**Kick-off: shielded four-port RJ45 jack for circuit boards**

Makers of Ethernet switches and routers need four shielded RJ45 sockets in one row, soldered to the board edge and showing through the panel. Their transformers sit on the board, so we supply a plain jack without magnetics or lamps. Plan for 500,000 a year at a factory cost of 0.80 dollars.

**It must fit**
- RJ45 plugs to IEC 60603-7, shielded or not, latch toward the board, ports 13.97 mm apart.
- A panel cut-out of 59.6 x 13.9 mm, which the front 3 mm of the jack enters.
- The customers' 1.6 mm board. Two locating holes of 3.25 mm, 53.34 apart. Per port, eight 0.9 mm signal holes in two staggered rows, 6.35 and 8.89 behind the locating holes, stepping 1.27 sideways. Ground holes of 1.6 mm: two, 58.8 apart, 4.57 in front of the locating holes; three, 13.97 apart, 10.2 behind them.

**Targets**
- Depth 24 mm at most; mass 20 g at most, for the customers' placing heads.
- Soldered pins project 1 to 3 mm below the board.
- The jack stays in the board unaided until soldered.
- A latched plug holds 75 N; a plug goes home with 22 N or less.
- 750 matings.
- 1.5 A per contact, 30 milliohms at most from plug blade to board; 125 V AC in use, 1,000 V AC for one minute.
- -40 to +85 C, indoors; wave soldering from below at up to 265 C; plastics to UL 94 V-0.

**Who makes it**
We are a connector house with machining, assembly lines, moulding, wire forming, stamping and a test laboratory. Outside suppliers offer die casting, plating, overmoulding, cable work, small circuit boards, springs and turned pins.

---

**What the plug and the board leave open**

The plug fixes the cavity, the latch steps and a contact pitch of 1.02 mm. The board fixes every pin. What remains is how 32 springs get from one to the other within 24 mm of depth, what insulates them, and what carries the shield.

The cases that size parts are a 75 N pull on one latch, a 22 N push on one back wall, and the highest plug blade on a contact. I aim for about 1 N on each blade, enough for a steady gold contact.

**One body for four ports**

Four single jacks would allow one small tool, but the pitch rules them out. Ports 12.05 wide at 13.97 pitch leave 1.92 between openings. Two shield walls of 0.2 and 0.1 of play for each take 0.6, so each housing keeps 0.66. Grooves 0.5 deep for the grounding fingers would leave 0.15 of plastic. One housing shares its dividing walls and keeps 0.91 between the grooves.

**A spring longer than the jack is deep**

The contact must slope down toward the rear, or an entering plug would catch its end. It therefore turns back near the mouth, leaving 5.8 mm of beam behind the bend. A blade lifts the tip about 0.6 mm. If only that beam bent, 0.45 mm wire would see 1.5 x 110,000 x 0.45 x 0.6 / 5.8² = 1,300 MPa. Spring-temper phosphor bronze yields at about 800. With 0.4 mm of preload as well, a beam fixed at the bend would need nearly 10 mm; with everything behind it moved back to suit, the jack would be over 25 deep.

So the whole wire works as the spring. It rises free from its holder, runs forward under the roof, turns through a 0.6 mm radius that bears on the roof, and drops at 26 degrees. The run slopes 9 degrees away from the roof so that it can bow. I estimate 1.0 to 1.6 N at 510 to 790 MPa from the lowest blade to the highest, still to be tested.

Each tip rests in a comb slot. Forming leaves the bend 4.4 degrees open, which gives the preload. A sill behind the tips raises the comb's teeth there, because a lifted tip also moves back.

The wire runs unbroken into the board as its own tail. Stamped contacts would leave a skeleton of scrap on 16 million pieces a year, and a small inner board would add joints. The cost target favours wire, plated on the reel with nickel.

A gold flash on it would wear through well before 750 matings. A blade rubs about 2 mm of each beam, so a 3 mm band there gets 0.8 µm of hard gold, with the rest of the wire masked. The bands repeat along the reel, and the forming machine cuts the wire in step with them. On 32 contacts they take 32 x 3.14 x 0.45 x 3 x 0.0008 = 0.11 mm³, or 2 mg of gold: about 0.20 dollars at 100 dollars a gram. Gold this thick over the whole 35 mm of wire would take some twelve times as much, and even a flash of 0.1 µm would add 32 x 3.14 x 0.45 x 35 x 0.0001 = 0.16 mm³, or about 0.30 dollars. So the rest stays nickel, with tin on the last 4 mm of each tail for the solder.

**Four small carriers**

The wires could be pressed straight into the housing. But the housing draws along the plug's axis and the tails stand across it, so 32 holes would need side pins, and one bad wire would scrap four ports. Instead a carrier holds eight wires and slides in from the rear.

Its square holes of 0.56 have four crush ribs that leave 0.41 for the 0.45 wire. The tails fan out from 1.02 to 1.27 pitch and alternate between the two rows. The smallest gap between wires is 0.53, where contacts 7 and 8 converge slightly.

Two arms snap behind catches in the housing. Each is 0.8 thick and yields 0.33 over 6.5 mm: 1.5 x 0.8 x 0.33 / 6.5² = 0.9% strain.

**Plastic that takes the latch and the solder wave**

Housing and carriers are PBT with 30% glass, V-0. Liquid crystal polymer would also survive reflow, but it costs several times as much per kilogram, and the brief asks only for a wave from below. The cost target settles it.

Two shoulders per port hold the latch, 2.4 behind the jack's face. Each is 1.12 wide and 2.2 long at its root, so 75 N gives 75 / (2 x 1.12 x 2.2) = 15 MPa in shear. The back wall stands 6.1 behind them, and a plug with its shoulder at 5.89 has 0.2 of end play. Above the latch room the wall is a bar 6.6 long, 1.77 high and 2.5 thick; 22 N at its middle gives about 20 MPa.

The mould halves part at the locating pegs, and nearly everything draws along the plug's axis, mostly with 0.5 degree of draft. The rear core reaches through the back wall to form the latch shoulders. One slide forms the relief round the tails, which keeps the plastic 0.8 above the board.

**A folded shell**

A zinc casting would be stiff. But the shell has about 3,000 mm² of surface: at 0.6 wall that is 12 g, against 5 g for 0.2 brass. The jack would come to about 23 g, over the limit, and cast walls can't serve as spring fingers.

The shell is therefore one blank of hard-rolled C260 brass from a progressive die, nickel plated after stamping. Inside radii are 0.2, one thickness, with 0.3 reliefs at the notched bends. A separate rear cover would be another piece to handle, so the rear flap hangs on five 2 mm bridges and folds easily after fitting.

Two fingers per port stand 11.38 apart at their crests. An 11.68 plug moves each by 0.15. The crests touch 4.6 to 4.8 behind the plug's front, where a shielded plug has metal. Five ground legs carry the shield into the board.

The panel sees 59.0 x 13.3. The roof's side flaps, 59.6 over all, start 7.5 behind the face, and the locks, 59.7 over all, sit near the rear.

**Staying put before soldering**

Two split pegs of 3.0 enter the 3.25 holes and lead the tails by 0.3. The thick prong locates. The thin one, 0.55 thick, carries a barb that overlaps the hole by 0.12. Passing it strains the prong 1.5 x 0.55 x 0.12 / 3.4² = 0.9%. The barb's back ramp then presses on the board's lower edge. If the legs carried nothing and an end port were pulled, the nearer thick prong would take 67 of the 75 N, at 67 / 2.06 mm² = 33 MPa in shear.

**Assembly**

Nothing is bought finished, only resin, strip and wire.
1. Press eight wires into each carrier, tails first.
2. Slide the carriers into the housing until they snap; check that every tip lies in its slot.
3. Slide the shell on from the front, rear flap open.
4. Fold the flap down until its wings lock over the lances on the side walls.
5. Test continuity and insulation; gauge ports, peg span and tails.

**Check against the brief**

- Plug fit to IEC 60603-7: drawn to suit; to be gauged.
- Cut-out: met, with 0.3 on every side.
- Board footprint and port pitch: met; pegs 53.34 apart, tails 6.35 and 8.89 behind them, legs 4.57 in front and 10.2 behind, ports at 13.97.
- Depth: met, 21.3 over the beads on the rear legs.
- Mass: met, about 16 g.
- Projection of 1 to 3 mm: met; tails 1.4, side legs 2.2, rear legs 2.5.
- Staying in the board: to be tested. I estimate 1.6 N to draw it out against 0.16 N of weight. In the widest holes it rests by its weight, and the barbs catch only after some lift.
- 75 N on the latch: to be tested; the shoulders see 15 MPa in shear, and the pegs 33 at most.
- 22 N insertion: to be tested. With friction of 0.3 (17 degrees) on the 26 degree slope, the contacts take at most about 8 x 1.6 x tan 43° = 12 N of it.
- 750 matings: to be tested. The 0.8 µm of hard gold where the blade rubs is eight times as thick as a flash of 0.1, and is the usual thickness for this life.
- 30 milliohms: to be tested. In the rear row, about 31 mm of wire takes 0.115 x 31 / 0.159 = 22, leaving 8 for the contact itself.
- 1.5 A: to be tested; at 30 milliohms each contact sheds 0.07 W.
- 125 V and 1,000 V: to be tested, with 0.53 between wires and 0.9 to the shell.
- Temperature range and solder wave: to be tested. The peg tips dip into the wave, and PBT melts at about 225 C; if the thin prongs soften, they need a covering pallet or another resin. The jack is not for reflow.
- V-0: not shown yet. The resin is a V-0 type, but the grade bought must be listed down to the comb's 0.42 teeth.
- 500,000 a year: the processes suit it, but cycle times for 16 million wires aren't worked out.
- Cost: not costed. The hard gold alone takes about 0.20 of the 0.80 dollars, and its masking and the tin come on top. Materials, tools and labour must be priced before release.

Some weak spots stay open. The highest blade brings the wire close to yield, with a higher local peak inside the tight bend, and forcing such a plug against the ceiling leaves a small set. That calls for stronger wire or a wider bend. A plug forced against a side wall moves a shield finger about 0.3 and sets it: 1.5 x 110,000 x 0.2 x 0.3 / 3.6² = 760 MPa, where hard brass yields at about 450. The shell needs a stronger strip. The barbed prong comes near its strain limit when tolerances add up, so the peg span needs gauging; if the summed tolerances exceed the limit, the barb must be lower.

design.py (build123d, millimetres) builds the pieces and their assembly, and ends with product, the parts list, where each made piece names the folder of its shop programs. Its other words: bodies: what moves as one, the first standing still; joins: how the copies of a body hold; flexible: thin and springy; order: each copy with the way it comes from, and how far; show: about six seconds of the product at work; stands: false if it is held, hung or bolted down; mounted: what a wall, door or bench holds; set: formed after fitting; part_of: the larger machine; limbs: a latch, tab or flap that bends as part of its piece; yearly: how many are made in a year; spec: the ratings, loads, sizes and flows of such a product.

FILE: design.py
"""Shielded 1 x 4 RJ45 right-angle board jack, latch down, without magnetics.
It stands on its rear face: x runs along the row, y from the roof to the host board, z from the rear to the mouths."""
from math import cos, radians, sin, tan

from build123d import *

LENGTH, HEIGHT, DEPTH = 59, 13.3, 21.2
PITCH = 13.97
PORTS = [(i - 1.5) * PITCH for i in range(4)]
DIVIDERS = [(i - 1) * PITCH for i in range(3)]
DRAFT = 0.5

# Footprint on a host board of 1.6: holes of 3.25 for the pegs, 0.9 for the tails, 1.6 for the ground legs
SEAT = 13.5
BOARD_Y, PEG_HOLE = SEAT + 1.6, 3.25
PEG_X, PEG_Z, PEG_D, PEG_TIP, PEG_CHAMFER, PEG_SLOT = 26.67, 10.3, 3.0, 16.8, 0.3, (-0.6, 0.5)
PRONG_T, PRONG_R, NOTCH_X = 0.55, 0.3, -2.3  # the barbed prong's thickness and its sunk root
PRONG_W = 1.4  # its thin edges are trimmed off, so that it fills
BARB_ARC, BARB_ROOT = 40, 13.8
BARB_Y, BARB_OVER = (BOARD_Y - 0.1, BOARD_Y + 1.0), (0.02, 0.12)  # the barb's back ramp overlaps the hole, from heel to crest
TAIL_STEP, TAIL_TIP, TAIL_HOLE = 1.27, SEAT + 3, 0.9
FRONT_ROW, REAR_ROW = PEG_Z - 6.35, PEG_Z - 8.89
POSITIONS = [(i - 4.5) * TAIL_STEP for i in range(10)]  # the outer two stay empty
LEG_W, LEG_Z, SIDE_LEG_TIP, REAR_LEG_TIP = 1.2, PEG_Z + 4.57, 17.3, 17.6

# Shield
T, BEND_R, LAP, SLIT, RELIEF = 0.2, 0.2, 0.1, 0.02, 0.3
FOLD = BEND_R + T
END = LENGTH / 2
ROOF_END = END + LAP - BEND_R
WINDOW = [(12.8, 2.3, 9.9), (7.4, 9.9, 11.7), (5.0, 11.7, HEIGHT)]  # width, from, to
FINGER_X, FINGER_Y, FINGER_W, FINGER_LEAN = 6.55, 6.1, 2.3, 8
FINGER_L, TOE_L, TOE_TURN = 3.3, 0.55, 25  # one straight leaf, as long as keeps its crest on a plug's shell to IEC 60603-7-1
LIP_END, LIP_Z = 28.5, 18.4
SIDE_Y, SKIRT, SKIRT_Z = 13.2, 12.3, 5.0
TAB_Z, TAB_END, TAB_TAPER = (8.8, 13.3), 28.4, 1.2
FLAP_W, FLAP_Z, WING_W, MITRE = 2.6, 13.7, 3.6, 0.3
LOCK_Y, LOCK_Z, LOCK_W, LOCK_L, LOCK_RISE = 10.2, 2.1, 1.2, 1.0, 22
BRIDGE_W = 2.0
BEAD_Y, BEAD_L, BEAD_W, BEAD_H = 15.3, 3.2, 0.2, 0.08  # the bead's depth and its side

# Housing. Ports: RJ45 jack to IEC 60603-7; the draft leaves 11.9 x 6.8 at the back wall
FACE, REAR, FLOOR, BODY_END = DEPTH - T, 0.3, HEIGHT - T, END - T - 0.1
PORT_W, PORT_H, CEILING, LEAD_IN = 12.05, 6.95, 2.75, 0.15
LATCH_W, LATCH_Y, KEY_W, KEY_Y, KEY_Z = 6.3, 11.1, 4.06, 12.2, 17.5
CATCH_Z = DEPTH - 2.4
STOP_Z = CATCH_Z - 6.1
WALL_Z, PLUG_NOSE_W, PLUG_NOSE_Y = 10.2, 6.6, 6.6
ROOF_Y, RECESS_W, RECESS_Y, GROOVES_Z = 1.0, 10.4, 3.0, (15.6, 18.4)
SLOT_W, FUNNEL_W, FUNNEL_L = 0.6, 0.8, 0.5  # of the comb and the grooves
SILL_H, SILL_Z, TOOTH_H = 0.7, 11.0, 0.8  # a sill behind the contacts' tips carries the comb's thin teeth up past their stroke
BAY_W, BAY_Y = 13.1, 11.9
GROOVE_X, GROOVE_Y = (4.45, 6.53), (FINGER_Y - 1.4, FINGER_Y + 1.4)  # it runs on into the back wall
CHANNEL_Y = (FINGER_Y - 1.3, FINGER_Y + 1.3)
HOOK_X, HOOK_Z, HOOK_RAMP, LEDGE_X, LEDGE_T = 6.05, 11.0, 1.6, 5.4, 0.9
POCKET_X, POCKET_Y, POCKET_Z = (4.1, 6.4), (10.6, 11.8), 19.8
STEP_Y, RIB_W, RIB_Z = 12.7, 0.8, 4.4
RAILS = [(27.7, 28.2, REAR, 17.2), (27.3, 27.7, PEG_Z, 14.0), (28.2, 29.0, REAR, TAB_Z[0] - RELIEF)]  # x from, to; z from, to
SEAM_Z = FRONT_ROW - TAIL_HOLE / 2

# Contacts: 1.02 pitch to IEC 60603-7. Each wire runs unbroken from its spring to its tail
WIRE, WIRE_R, POINT, CONTACT_PITCH = 0.45, 0.6, 0.1, 1.02
GROOVES = [(4.5 - i) * CONTACT_PITCH for i in range(10)]  # the outer two stay empty
COMB_X = GROOVES[1:-1]  # contact 1 lies at +x: on the left, seen from the mouth with the latch down
GROOVE_ROOF = ROOF_Y + (GROOVES_Z[0] - REAR) * tan(radians(DRAFT))
NOSE_Y, NOSE_Z = GROOVE_ROOF + WIRE / 2 + WIRE_R, 17.3  # the centre of the bend, which bears on the groove's roof
RISE, RUN = 9, 8  # the run slopes away from the roof, so that all of it can bow; it fans out after this length
HEEL, BEAM, SLOPE = 1.5, 4.3, 26  # the beam leaves the nose parallel to the run, then drops at this slope
PRELOAD, LIFT, MOST_LIFT = 4.4, 6.5, 8.5  # degrees: against the comb, under a usual blade, under the highest
TIP_Y = (NOSE_Y + WIRE_R * cos(radians(RISE)) + HEEL * sin(radians(RISE))
         + (BEAM - POINT) * sin(radians(SLOPE)) + WIRE / 2 * cos(radians(SLOPE)))

# Contact carrier
PLAY = 0.1
FOOT_X, FOOT_Y = BAY_W / 2 - PLAY, 11.75
BLOCK_Z, TERRACE_Z, GRIP_Y = 4.8, 2.6, (7.0, 9.0)  # where the rear and the front row leave the block
HOLE_W, MOUTH_W, MOUTH_L, MOUTH_TAPER = 0.56, 0.6, 0.4, 15  # the holes in which the wires are pressed
GRIP_W, GRIP_R = 0.41, 0.08  # the gap between a hole's crush ribs, and their radius
SCREEN_X, SCREEN_Y, SCREEN_Z = 5.6, 1.5, 1.1
ARM_X, ARM_Y, ARM_Z, ARM_R = (5.2, 6.0), (CHANNEL_Y[0] + PLAY, CHANNEL_Y[1] - PLAY), 12.3, 0.3
CLAW_X, CLAW_Z, CLAW_LAND = 6.38, HOOK_Z + PLAY, 0.2
CRUSH_X, CRUSH_R, CRUSH_Z = 6.56, 0.4, (1.5, 3.3)


def band(x0, x1, y0, y1, mode=Mode.ADD):
    """A rectangle by its edges."""
    with Locations(((x0 + x1) / 2, (y0 + y1) / 2)):
        Rectangle(abs(x1 - x0), abs(y1 - y0), mode=mode)


def across(y):
    """The plane at y on which points are (x, z); it faces the roof."""
    return Plane.XZ.offset(-y)


def drafted(x0, x1, y0, y1, z0, z1, angle=DRAFT):
    """A block that has this section at z0 and narrows by the draft toward z1."""
    with BuildPart() as block:
        with BuildSketch(Plane.XY.offset(z0)):
            band(x0, x1, y0, y1)
        extrude(amount=abs(z1 - z0), taper=angle)
    return block.part if z1 > z0 else block.part.mirror(Plane.XY.offset(z0))


def bend(plane, centre, start, span, angle=90):
    """A bend of the shield about a centre in the plane, over a span along its normal."""
    with BuildPart() as part:
        with BuildSketch(plane.offset(span[0])):
            with BuildLine():
                inner, outer = CenterArc(centre, BEND_R, start, angle), CenterArc(centre, FOLD, start, angle)
                Line(inner @ 0, outer @ 0)
                Line(inner @ 1, outer @ 1)
            make_face()
        extrude(amount=span[1] - span[0], dir=plane.z_dir)
    return part.part


# The shield's smaller panels: flap and wing in (y, z), tab in (x, z); the spans of the lip's and the rear flap's folds
FLAP = [(FOLD, FOLD + MITRE), (FLAP_W, FLAP_W + MITRE), (FLAP_W, FLAP_Z - FLAP_W + FOLD), (FOLD, FLAP_Z)]
WING = [(FOLD + MITRE, FOLD), (SKIRT, FOLD), (SKIRT, WING_W), (WING_W + MITRE, WING_W)]
TAB = [(END - FOLD, TAB_Z[0]), (END - FOLD, TAB_Z[1]), (TAB_END, TAB_Z[1] - TAB_TAPER), (TAB_END, TAB_Z[0])]
LIP_EDGES = [-LIP_END, *[x + side * WINDOW[2][0] / 2 for x in PORTS for side in (-1, 1)], LIP_END]
LIP_FOLDS = list(zip(LIP_EDGES[::2], LIP_EDGES[1::2]))
BRIDGES = [(x - BRIDGE_W / 2, x + BRIDGE_W / 2) for x in [FOLD + BRIDGE_W / 2 - END, *DIVIDERS, END - FOLD - BRIDGE_W / 2]]


def face_panel():
    """In (x, y), with four stepped windows, notched where the fingers bend."""
    with BuildSketch() as panel:
        band(FOLD - END, END - FOLD, FOLD, HEIGHT - FOLD)
        band(LIP_END + RELIEF, END - FOLD, FOLD, SIDE_Y)
        mirror(about=Plane.YZ)
        with Locations(*[(x, 0) for x in PORTS]):
            for w, y0, y1 in WINDOW:
                band(-w / 2, w / 2, y0, y1, Mode.SUBTRACT)
        with Locations(*[(x, FINGER_Y) for x in PORTS]):
            Rectangle(2 * FINGER_X, FINGER_W + 2 * RELIEF, mode=Mode.SUBTRACT)
    return panel.sketch


def side_panel():
    """In (y, z), with a ground leg and the notch in which the tab bends."""
    with BuildSketch() as panel:
        band(FOLD, SIDE_Y, SKIRT_Z, DEPTH - FOLD)
        band(FOLD, SKIRT, FOLD, SKIRT_Z)
        band(HEIGHT - FOLD - RELIEF, SIDE_Y, TAB_Z[0] - RELIEF, TAB_Z[1] + RELIEF, Mode.SUBTRACT)
        band(FOLD, HEIGHT - FOLD, *TAB_Z)
        with Locations((SIDE_Y, LEG_Z)):
            SlotOverall(2 * (SIDE_LEG_TIP - SIDE_Y), LEG_W)
    return panel.sketch


def rear_panel():
    """In (x, y), with three ground legs."""
    with BuildSketch() as panel:
        band(-ROOF_END, ROOF_END, FOLD, SKIRT)
        with Locations(*[(x, SKIRT) for x in DIVIDERS]):
            SlotOverall(2 * (REAR_LEG_TIP - SKIRT), LEG_W, rotation=90)
    return panel.sketch


def wing_panel():
    """In (y, z), with the window that locks over the lance."""
    with BuildSketch() as panel:
        Polygon(*WING, align=None)
        with Locations((LOCK_Y, LOCK_Z)):
            Rectangle(LOCK_W + 2 * RELIEF, LOCK_L + RELIEF, mode=Mode.SUBTRACT)
    return panel.sketch


def make_finger():
    """The spring finger at a window's +x edge. Its toe turns back, so that a rounded crest presses on a shielded plug."""
    plane, middle = across(FINGER_Y + FINGER_W / 2), BEND_R + T / 2
    with BuildPart() as finger:
        with BuildSketch(plane):
            with BuildLine():
                root = CenterArc((FINGER_X, DEPTH - FOLD), middle, 90, 90 - FINGER_LEAN)
                leaf = Line(root @ 1, root @ 1 + (root % 1) * FINGER_L)
                crest = JernArc(leaf @ 1, leaf % 1, middle, TOE_TURN)
                Line(crest @ 1, crest @ 1 + (crest % 1) * TOE_L)
            trace(line_width=T)
        extrude(amount=FINGER_W)
    return finger.part


def make_hood():
    """The shield without its rear flap."""
    with BuildPart() as hood:
        # side wall with its tab, and the lance that locks the wing
        extrude(Plane.YZ.offset(END - T) * side_panel(), T)
        add(bend(across(SIDE_Y), (END - FOLD, DEPTH - FOLD), 0, (0, SIDE_Y - FOLD)))
        add(bend(Plane.XY, (END - FOLD, HEIGHT - FOLD), 0, TAB_Z))
        with BuildSketch(across(HEIGHT)):
            Polygon(*TAB, align=None)
        extrude(amount=T)
        with Locations((END, LOCK_Y, LOCK_Z)):
            Box(2 * T, LOCK_W, LOCK_L, mode=Mode.SUBTRACT)
        with BuildSketch(across(LOCK_Y)):
            with Locations(Location((END, LOCK_Z - LOCK_L / 2), -LOCK_RISE)):
                band(-T, 0, -T / 2, LOCK_L - SLIT)
        extrude(amount=LOCK_W / 2 - SLIT, both=True)
        # the roof's flap laps over the side wall
        add(bend(Plane.XY, (ROOF_END, FOLD), 270, (FOLD + MITRE, FLAP_Z)))
        with BuildSketch(Plane.YZ.offset(END + LAP)):
            Polygon(*FLAP, align=None)
        extrude(amount=T)
        mirror(about=Plane.YZ)
        # roof, face, fingers and lip
        with BuildSketch(across(T)):
            band(-ROOF_END, ROOF_END, FOLD, DEPTH - FOLD)
        extrude(amount=T)
        add(bend(Plane.YZ, (FOLD, DEPTH - FOLD), 90, (FOLD - END, END - FOLD)))
        extrude(Plane.XY.offset(FACE) * face_panel(), T)
        finger = make_finger()
        with Locations(*[(x, 0) for x in PORTS]):
            add([finger, finger.mirror(Plane.YZ)])
        add([bend(Plane.YZ, (HEIGHT - FOLD, DEPTH - FOLD), 0, span) for span in LIP_FOLDS])
        with BuildSketch(across(HEIGHT)):
            band(-LIP_END, LIP_END, LIP_Z, DEPTH - FOLD)
        extrude(amount=T)
    return hood.part


def make_rear_flap():
    with BuildPart() as flap:
        extrude(Plane.YZ.offset(END + LAP) * wing_panel(), T)
        add(bend(across(SKIRT), (ROOF_END, FOLD), 270, (0, SKIRT - FOLD - MITRE)))
        mirror(about=Plane.YZ)
        extrude(rear_panel(), T)
        # a bead, pressed outward, stiffens each leg
        for z, mode in (0, Mode.ADD), (T, Mode.SUBTRACT):
            with BuildSketch(Plane.XY.offset(z)):
                with Locations(*[(x, BEAD_Y) for x in DIVIDERS]):
                    SlotOverall(BEAD_L + 2 * BEAD_H, BEAD_W + 2 * BEAD_H, rotation=90)
            extrude(amount=-BEAD_H, taper=45, mode=mode)
    return flap.part


def make_shield():
    """One blank; the rear flap hangs on five bridges and is folded down once the housing is in."""
    with BuildPart() as shield:
        add(make_hood())
        add([bend(Plane.YZ, (FOLD, FOLD), 180, span) for span in BRIDGES])
        add(make_rear_flap())
    return shield.part


def make_port_room():
    """What is moulded from the mouth: the plug's cavity, the latch's steps, and grooves for the fingers."""
    steps = [(PORT_W, CEILING + PORT_H, STOP_Z), (LATCH_W, LATCH_Y, CATCH_Z), (KEY_W, KEY_Y, KEY_Z)]
    with BuildPart() as room:
        add(drafted(*GROOVE_X, *GROOVE_Y, FACE, HOOK_Z))
        mirror(about=Plane.YZ)
        for w, y, z in steps:
            add(drafted(-w / 2, w / 2, CEILING, y, FACE, z))
            add(drafted(-w / 2 - LEAD_IN, w / 2 + LEAD_IN, CEILING - LEAD_IN, y + LEAD_IN, FACE, FACE - 2 * LEAD_IN, 45))
    return room.part


def slots(places, y0, y1, z0, z1):
    """Slots for the contacts, each with a funnel at its rear end."""
    half = [(FUNNEL_W / 2, z0), (SLOT_W / 2, z0 + FUNNEL_L), (SLOT_W / 2, z1)]
    with BuildPart() as row:
        with BuildSketch(across(y1)):
            with Locations(*[(x, 0) for x in places]):
                Polygon(*half, *[(-x, z) for x, z in half[::-1]], align=None)
        extrude(amount=y1 - y0)
    return row.part


def make_comb_room():
    """The comb's slots and the room above its teeth. Each tip rests on its slot's floor, and rises before the sill when a plug is in."""
    top, sill = CEILING + PLAY, TIP_Y - SILL_H

    def section(up):
        return Polygon((top, WALL_Z), (sill - up + PLAY, WALL_Z), (sill - up, WALL_Z + 2 * PLAY), (sill - up, SILL_Z + up / 3),
                       (TIP_Y - up, SILL_Z + up / 3 + SILL_H), (TIP_Y - up, STOP_Z), (top, STOP_Z), align=None)

    with BuildPart() as room:
        with BuildSketch(Plane.YZ):
            section(0)
        extrude(amount=RECESS_W / 2, both=True)
        add(slots(COMB_X, top, TIP_Y, WALL_Z, STOP_Z), mode=Mode.INTERSECT)
        with BuildSketch(Plane.YZ):
            section(TOOTH_H)
        extrude(amount=COMB_X[0] + FUNNEL_W / 2, both=True)
    return room.part


def make_bay_room():
    """What is moulded from the rear: the carrier's bay, and all that lies behind a catch or a bar."""
    with BuildPart() as room:
        add(drafted(-BAY_W / 2, BAY_W / 2, ROOF_Y, BAY_Y, REAR, WALL_Z))
        add(drafted(-BAY_W / 2, BAY_W / 2, BAY_Y - 1, HEIGHT, REAR, SEAM_Z))
        # two ledges guide the carrier's arm, and its claw snaps over the hook between them
        for y in CHANNEL_Y[0] - LEDGE_T, CHANNEL_Y[1]:
            add(drafted(LEDGE_X, PITCH / 2, y, y + LEDGE_T, WALL_Z, BLOCK_Z), mode=Mode.SUBTRACT)
        with BuildSketch(across(FINGER_Y)):
            Polygon((HOOK_X, WALL_Z), (BAY_W / 2, WALL_Z - HOOK_RAMP), (BAY_W / 2, WALL_Z), align=None)
        extrude(amount=(CHANNEL_Y[1] - CHANNEL_Y[0] + LEDGE_T) / 2, both=True, mode=Mode.SUBTRACT)
        add(drafted(GROOVE_X[0], HOOK_X, *CHANNEL_Y, WALL_Z, HOOK_Z))
        add(drafted(*POCKET_X, *POCKET_Y, WALL_Z, POCKET_Z))
        split(bisect_by=Plane.YZ)
        mirror(about=Plane.YZ)
        # recess for the runs; ribs along its roof and its end make a groove for each nose
        add(drafted(-RECESS_W / 2, RECESS_W / 2, ROOF_Y, RECESS_Y, REAR, GROOVES_Z[0]))
        add(slots(GROOVES, GROOVE_ROOF, RECESS_Y, *GROOVES_Z))
        add(drafted(-GROOVES[0], GROOVES[0], GROOVE_ROOF + TOOTH_H, RECESS_Y, GROOVES_Z[0], GROOVES_Z[1] - SLOT_W))
        # room for the plug's latch and nose, and notches for the front row of tails
        add(drafted(-PLUG_NOSE_W / 2, PLUG_NOSE_W / 2, PLUG_NOSE_Y, POCKET_Y[1], WALL_Z, CATCH_Z))
        with BuildSketch(across(HEIGHT)):
            with Locations(*[(x, FRONT_ROW) for x in POSITIONS[::2]]):
                Rectangle(TAIL_HOLE, TAIL_HOLE)
        extrude(amount=HEIGHT - POCKET_Y[1])
    return room.part


def peg_relief():
    """Frees a peg's inner prong on both sides, down to the level of the rear floor."""
    back = PEG_SLOT[0] - PRONG_T
    with BuildPart() as relief:
        with BuildSketch() as sides:
            band(NOTCH_X, back, STEP_Y, PEG_TIP)
            fillet(sides.vertices().sort_by_distance((back, STEP_Y))[0], PRONG_R)
            with Locations((sum(PEG_SLOT) / 2, PEG_TIP)):
                SlotOverall(2 * (PEG_TIP - STEP_Y), PEG_SLOT[1] - PEG_SLOT[0], rotation=90)
        extrude(amount=PEG_D / 2 + PRONG_R, both=True)
    return relief.part


def make_peg():
    """A split peg about the y axis. The thick prong locates the jack; the barb on the thin one presses on the lower edge
    of the host board's hole, and keeps the jack seated until it is soldered."""
    r, middle = PEG_D / 2, PEG_SLOT[0] - PRONG_T / 2
    ramp = [(-PEG_HOLE / 2 - over, y) for over, y in zip(BARB_OVER, BARB_Y)]
    with BuildPart() as peg:
        with BuildSketch():
            Polygon((0, STEP_Y), (-r, STEP_Y), (-r, PEG_TIP - PEG_CHAMFER), (PEG_CHAMFER - r, PEG_TIP), (0, PEG_TIP), align=None)
        revolve(axis=Axis.Y)
        add(peg_relief(), mode=Mode.SUBTRACT)
        # the thin prong narrows to a blade, which carries the barb
        with BuildSketch(Plane.YZ) as flanks:
            Polygon((STEP_Y, r), (FLOOR + PRONG_R, PRONG_W / 2), (PEG_TIP, PRONG_W / 2), (PEG_TIP, r), align=None)
            fillet(flanks.vertices().sort_by_distance((FLOOR, 0))[0], PEG_D / 2)
            mirror(about=Plane.XZ)
        extrude(amount=-r, mode=Mode.SUBTRACT)
        with BuildSketch(Plane.XY.rotated((0, -BARB_ARC / 2, 0))):
            Polygon((middle, BARB_ROOT), *ramp, (PEG_CHAMFER - r, PEG_TIP), (middle, PEG_TIP), align=None)
        revolve(axis=Axis.Y, revolution_arc=BARB_ARC)
    return peg.part


def make_housing():
    with BuildPart() as housing:
        with BuildSketch(Plane.XY.offset(PEG_Z)) as waist:
            band(-BODY_END, BODY_END, T, FLOOR)
            chamfer(waist.vertices(), BEND_R)
        extrude(amount=FACE - PEG_Z, taper=DRAFT)
        mirror(about=Plane.XY.offset(PEG_Z))
        split(bisect_by=Plane.XY.offset(REAR))
        chamfer(housing.edges().group_by(Axis.Z)[-1], BEND_R / 2)
        # underside: a relief round the tails, stand-off rails and ribs, pegs
        with BuildSketch(across(SEAT)):
            band(-RAILS[0][0], RAILS[0][0], REAR, PEG_Z)
        extrude(amount=SEAT - STEP_Y, mode=Mode.SUBTRACT)
        with BuildSketch(across(SEAT)):
            for rail in RAILS:
                band(*rail)
            with Locations(*[(x, 0) for x in DIVIDERS]):
                band(-RIB_W / 2, RIB_W / 2, REAR, RIB_Z)
            mirror(about=Plane.YZ)
        extrude(amount=SEAT - STEP_Y)
        for feature, mode in (peg_relief(), Mode.SUBTRACT), (make_peg(), Mode.ADD):
            placed = Pos(PEG_X, 0, PEG_Z) * feature
            add([placed, placed.mirror(Plane.YZ)], mode=mode)
        for room in make_port_room(), make_comb_room(), make_bay_room():
            with Locations(*[(x, 0) for x in PORTS]):
                add(room, mode=Mode.SUBTRACT)
    return housing.part


def contact_corners(n):
    """Contact n (1 to 8), about its nose and with its run along z: it rises from its tail's tip, fans in, and runs to the nose."""
    x, tail_x, row = COMB_X[n - 1], POSITIONS[-1 - n], FRONT_ROW if n % 2 else REAR_ROW
    c, s = cos(radians(RISE)), sin(radians(RISE))
    back = (NOSE_Z - WIRE_R * s - row) / c
    knee, drop = Vector(tail_x, -WIRE_R, -back), TAIL_TIP - (NOSE_Y - WIRE_R * c + back * s)
    return [knee + Vector(0, c, -s) * drop, knee, Vector(x, -WIRE_R, -RUN), Vector(x, -WIRE_R, 0)]

def make_contact(n):
    corners = contact_corners(n)
    x, kink = corners[-1].X, radians(SLOPE - RISE)
    heel = Vector(x, WIRE_R, -HEEL)
    with BuildPart() as contact:
        with BuildLine() as path:
            FilletPolyline(*corners, radius=WIRE_R)
            nose = ThreePointArc(corners[-1], (x, 0, WIRE_R), (x, WIRE_R, 0))
            FilletPolyline(nose @ 1, heel, heel + Vector(0, sin(kink), -cos(kink)) * BEAM, radius=WIRE_R)
        with BuildSketch(Plane(corners[0], z_dir=corners[1] - corners[0])):
            Circle(WIRE / 2)
        sweep(path=path.wire())
        chamfer(contact.faces().filter_by(GeomType.PLANE).edges(), POINT)
    return contact.part

def make_carrier():
    """Holds the eight contacts of a port by their tails."""
    with BuildPart() as carrier:
        # block with a shoulder for each arm, and a screen between the wires and the shield's rear flap
        with BuildSketch(Plane.XY.offset(REAR)):
            band(-FOOT_X, FOOT_X, ARM_Y[0], FOOT_Y)
            band(-SCREEN_X, SCREEN_X, SCREEN_Y, FOOT_Y)
        extrude(amount=BLOCK_Z - REAR)
        draft(carrier.faces().sort_by(Axis.Z)[-1], across(ARM_Y[0]), -DRAFT)
        draft([carrier.faces().sort_by(Axis.Z)[0], *carrier.faces().filter_by(Axis.X)], across(FOOT_Y), DRAFT)
        # it steps down in terraces; the front row has the shorter run and so the longer free leg
        for x, y, z in (FOOT_X, ARM_Y[0], SCREEN_Z), (ARM_X[0], GRIP_Y[0], SCREEN_Z), (ARM_X[0], GRIP_Y[1], TERRACE_Z):
            with BuildSketch(across(y)):
                band(-x, x, z, ARM_Z)
            extrude(amount=y, taper=-DRAFT, mode=Mode.SUBTRACT)
        # crush ribs centre it in the bay; the foot closes the housing's floor
        with BuildSketch(across(FOOT_Y)):
            with Locations(*[(CRUSH_X - CRUSH_R, z) for z in CRUSH_Z]):
                Circle(CRUSH_R)
            mirror(about=Plane.YZ)
        extrude(amount=FOOT_Y - GRIP_Y[1])
        with BuildSketch(across(STEP_Y)):
            band(-FOOT_X, FOOT_X, REAR, SEAM_Z - PLAY)
            with Locations(*[(x, REAR_ROW) for x in POSITIONS[1::2]]):
                Rectangle(TAIL_HOLE, TAIL_HOLE, mode=Mode.SUBTRACT)
        extrude(amount=STEP_Y - FOOT_Y)
        # arms with claws
        with BuildSketch(across(ARM_Y[1])) as arm:
            root = BLOCK_Z - PLAY
            Polygon((ARM_X[0], FRONT_ROW), (CLAW_X, FRONT_ROW), (CLAW_X, root), (ARM_X[1], root),
                    (ARM_X[1], CLAW_Z), (CLAW_X, CLAW_Z), (CLAW_X, CLAW_Z + CLAW_LAND),
                    (ARM_X[1] - CLAW_LAND, ARM_Z), (ARM_X[0], ARM_Z), align=None)
            fillet(arm.vertices().sort_by_distance((ARM_X[1], root))[0], ARM_R)
            mirror(about=Plane.YZ)
        extrude(amount=ARM_Y[1] - ARM_Y[0])
        chamfer(carrier.edges().filter_by(Axis.X).group_by(Axis.Z)[-1], ARM_R)
        # a square hole with a funnel for each wire, which it grips between four crush ribs
        for y, z, places in (GRIP_Y[0], REAR_ROW, POSITIONS[1:-1:2]), (GRIP_Y[1], FRONT_ROW, POSITIONS[2::2]):
            holes = [(x, z) for x in places]
            with BuildSketch(across(y)), Locations(*holes):
                Rectangle(HOLE_W, HOLE_W)
                with PolarLocations(GRIP_W / 2 + GRIP_R, 4):
                    Circle(GRIP_R, mode=Mode.SUBTRACT)
            extrude(amount=y - FOOT_Y, mode=Mode.SUBTRACT)
            with BuildSketch(across(y)), Locations(*holes):
                Rectangle(MOUTH_W, MOUTH_W)
            extrude(amount=-MOUTH_L, taper=MOUTH_TAPER, mode=Mode.SUBTRACT)
    return carrier.part


if __name__ == "__main__":
    carrier = make_carrier()
    contacts = {n: make_contact(n) for n in range(1, 9)}
    ports = [Location((x, 0, 0)) for x in PORTS]
    noses = [Location((x, NOSE_Y, NOSE_Z), (RISE, 0, 0)) for x in PORTS]
    assembly = Compound(children=[
        Location() * make_housing(),  # Housing-1
        Location() * make_shield(),  # Shield-1
        *[port * carrier for port in ports],  # Contact carrier
        *[nose * contacts[1] for nose in noses],  # Contact 1
        *[nose * contacts[2] for nose in noses],  # Contact 2
        *[nose * contacts[3] for nose in noses],  # Contact 3
        *[nose * contacts[4] for nose in noses],  # Contact 4
        *[nose * contacts[5] for nose in noses],  # Contact 5
        *[nose * contacts[6] for nose in noses],  # Contact 6
        *[nose * contacts[7] for nose in noses],  # Contact 7
        *[nose * contacts[8] for nose in noses],  # Contact 8
    ])

WIRES = {p: [f"Contact {n}-{p}" for n in range(1, 9)] for p in range(1, 5)}
product = {
    "name": "Shielded 1 x 4 RJ45 board jack",
    "yearly": 500000,
    "part_of": "Ethernet switch",
    "pieces": {
        "Housing": {"folder": "housing", "material": "PBT-GF30 V0", "finish": "black plastic"},
        # hard-rolled strip, so that the fingers spring
        "Shield": {"folder": "shield", "material": "brass C260", "finish": "nickel", "set": True},
        "Contact carrier": {"folder": "carrier", "material": "PBT-GF30 V0", "finish": "black plastic"},
        # C51000 wire in spring temper, nickel plated, with 0.8 µm of hard gold where the blade rubs and tin on the tail: from the lowest blade to the highest, 1.0 to 1.6 N and 510 to 790 MPa
        **{f"Contact {n}": {"folder": f"contact_{n}", "material": "phosphor bronze", "finish": "nickel", "flexible": True}
           for n in range(1, 9)},
    },
    "bodies": {"jack": ["Housing-1"]},
    "joins": [*[[f"Contact carrier-{p}", wire, "press"] for p in WIRES for wire in WIRES[p]],
              *[[f"Contact carrier-{p}", "Housing-1", "snap"] for p in WIRES]],
    # a plug's blade lifts each beam; the beam, the nose, the run and the leg all bend, and none is a hinge
    "limbs": [{"name": f"beam {p}-{n}", "of": wire, "box": [[x - WIRE, 0, -HEEL - BEAM - WIRE], [x + WIRE, BEAM, 2 * WIRE_R]],
               "at": [PORTS[p - 1] + x, NOSE_Y, NOSE_Z], "axis": [-1, 0, 0], "range": [0, MOST_LIFT]}
              for p in WIRES for n, (wire, x) in enumerate(zip(WIRES[p], COMB_X), 1)],
    "order": [*[{"group": f"insert {p}", "steps": [{"put": [f"Contact carrier-{p}"]}, {"put": WIRES[p], "from": [0, -1, 0], "travel": 20}]}
                for p in WIRES],
              {"put": ["Housing-1"]},
              *[{"put": [f"@insert {p}"], "from": [0, 0, -1], "travel": 20} for p in WIRES],
              {"put": ["Shield-1"], "from": [0, 0, 1], "travel": 40}],
    "show": [{"move": {f"beam {p}-{n}": plug * LIFT for n in range(1, 9)}, "seconds": 0.75} for plug in (1, 0) for p in WIRES],
    "stands": False, "mounted": ["Housing-1", "Shield-1"],  # the host board holds pegs and ground legs, and the soldered tails too
    "spec": {"size": [round(LENGTH + 2 * LOCK_L * sin(radians(LOCK_RISE)), 1), REAR_LEG_TIP, round(DEPTH + BEAD_H, 1)],
             "grams": 16, "mates": [["Housing-1", "RJ45 jack"]],
             "amps": {"Contact 1-1": 1.5},
             # a latched plug is pulled, and a plug is pushed home
             "loads": [{"on": "Housing-1", "newtons": 75, "way": [0, 0, 1], "at": [PORTS[1] + (KEY_W + LATCH_W) / 4, LATCH_Y + 0.4, CATCH_Z]},
                       {"on": "Housing-1", "newtons": 22, "way": [0, 0, -1], "at": [PORTS[1], TIP_Y + 0.8, STOP_Z]}]},
}
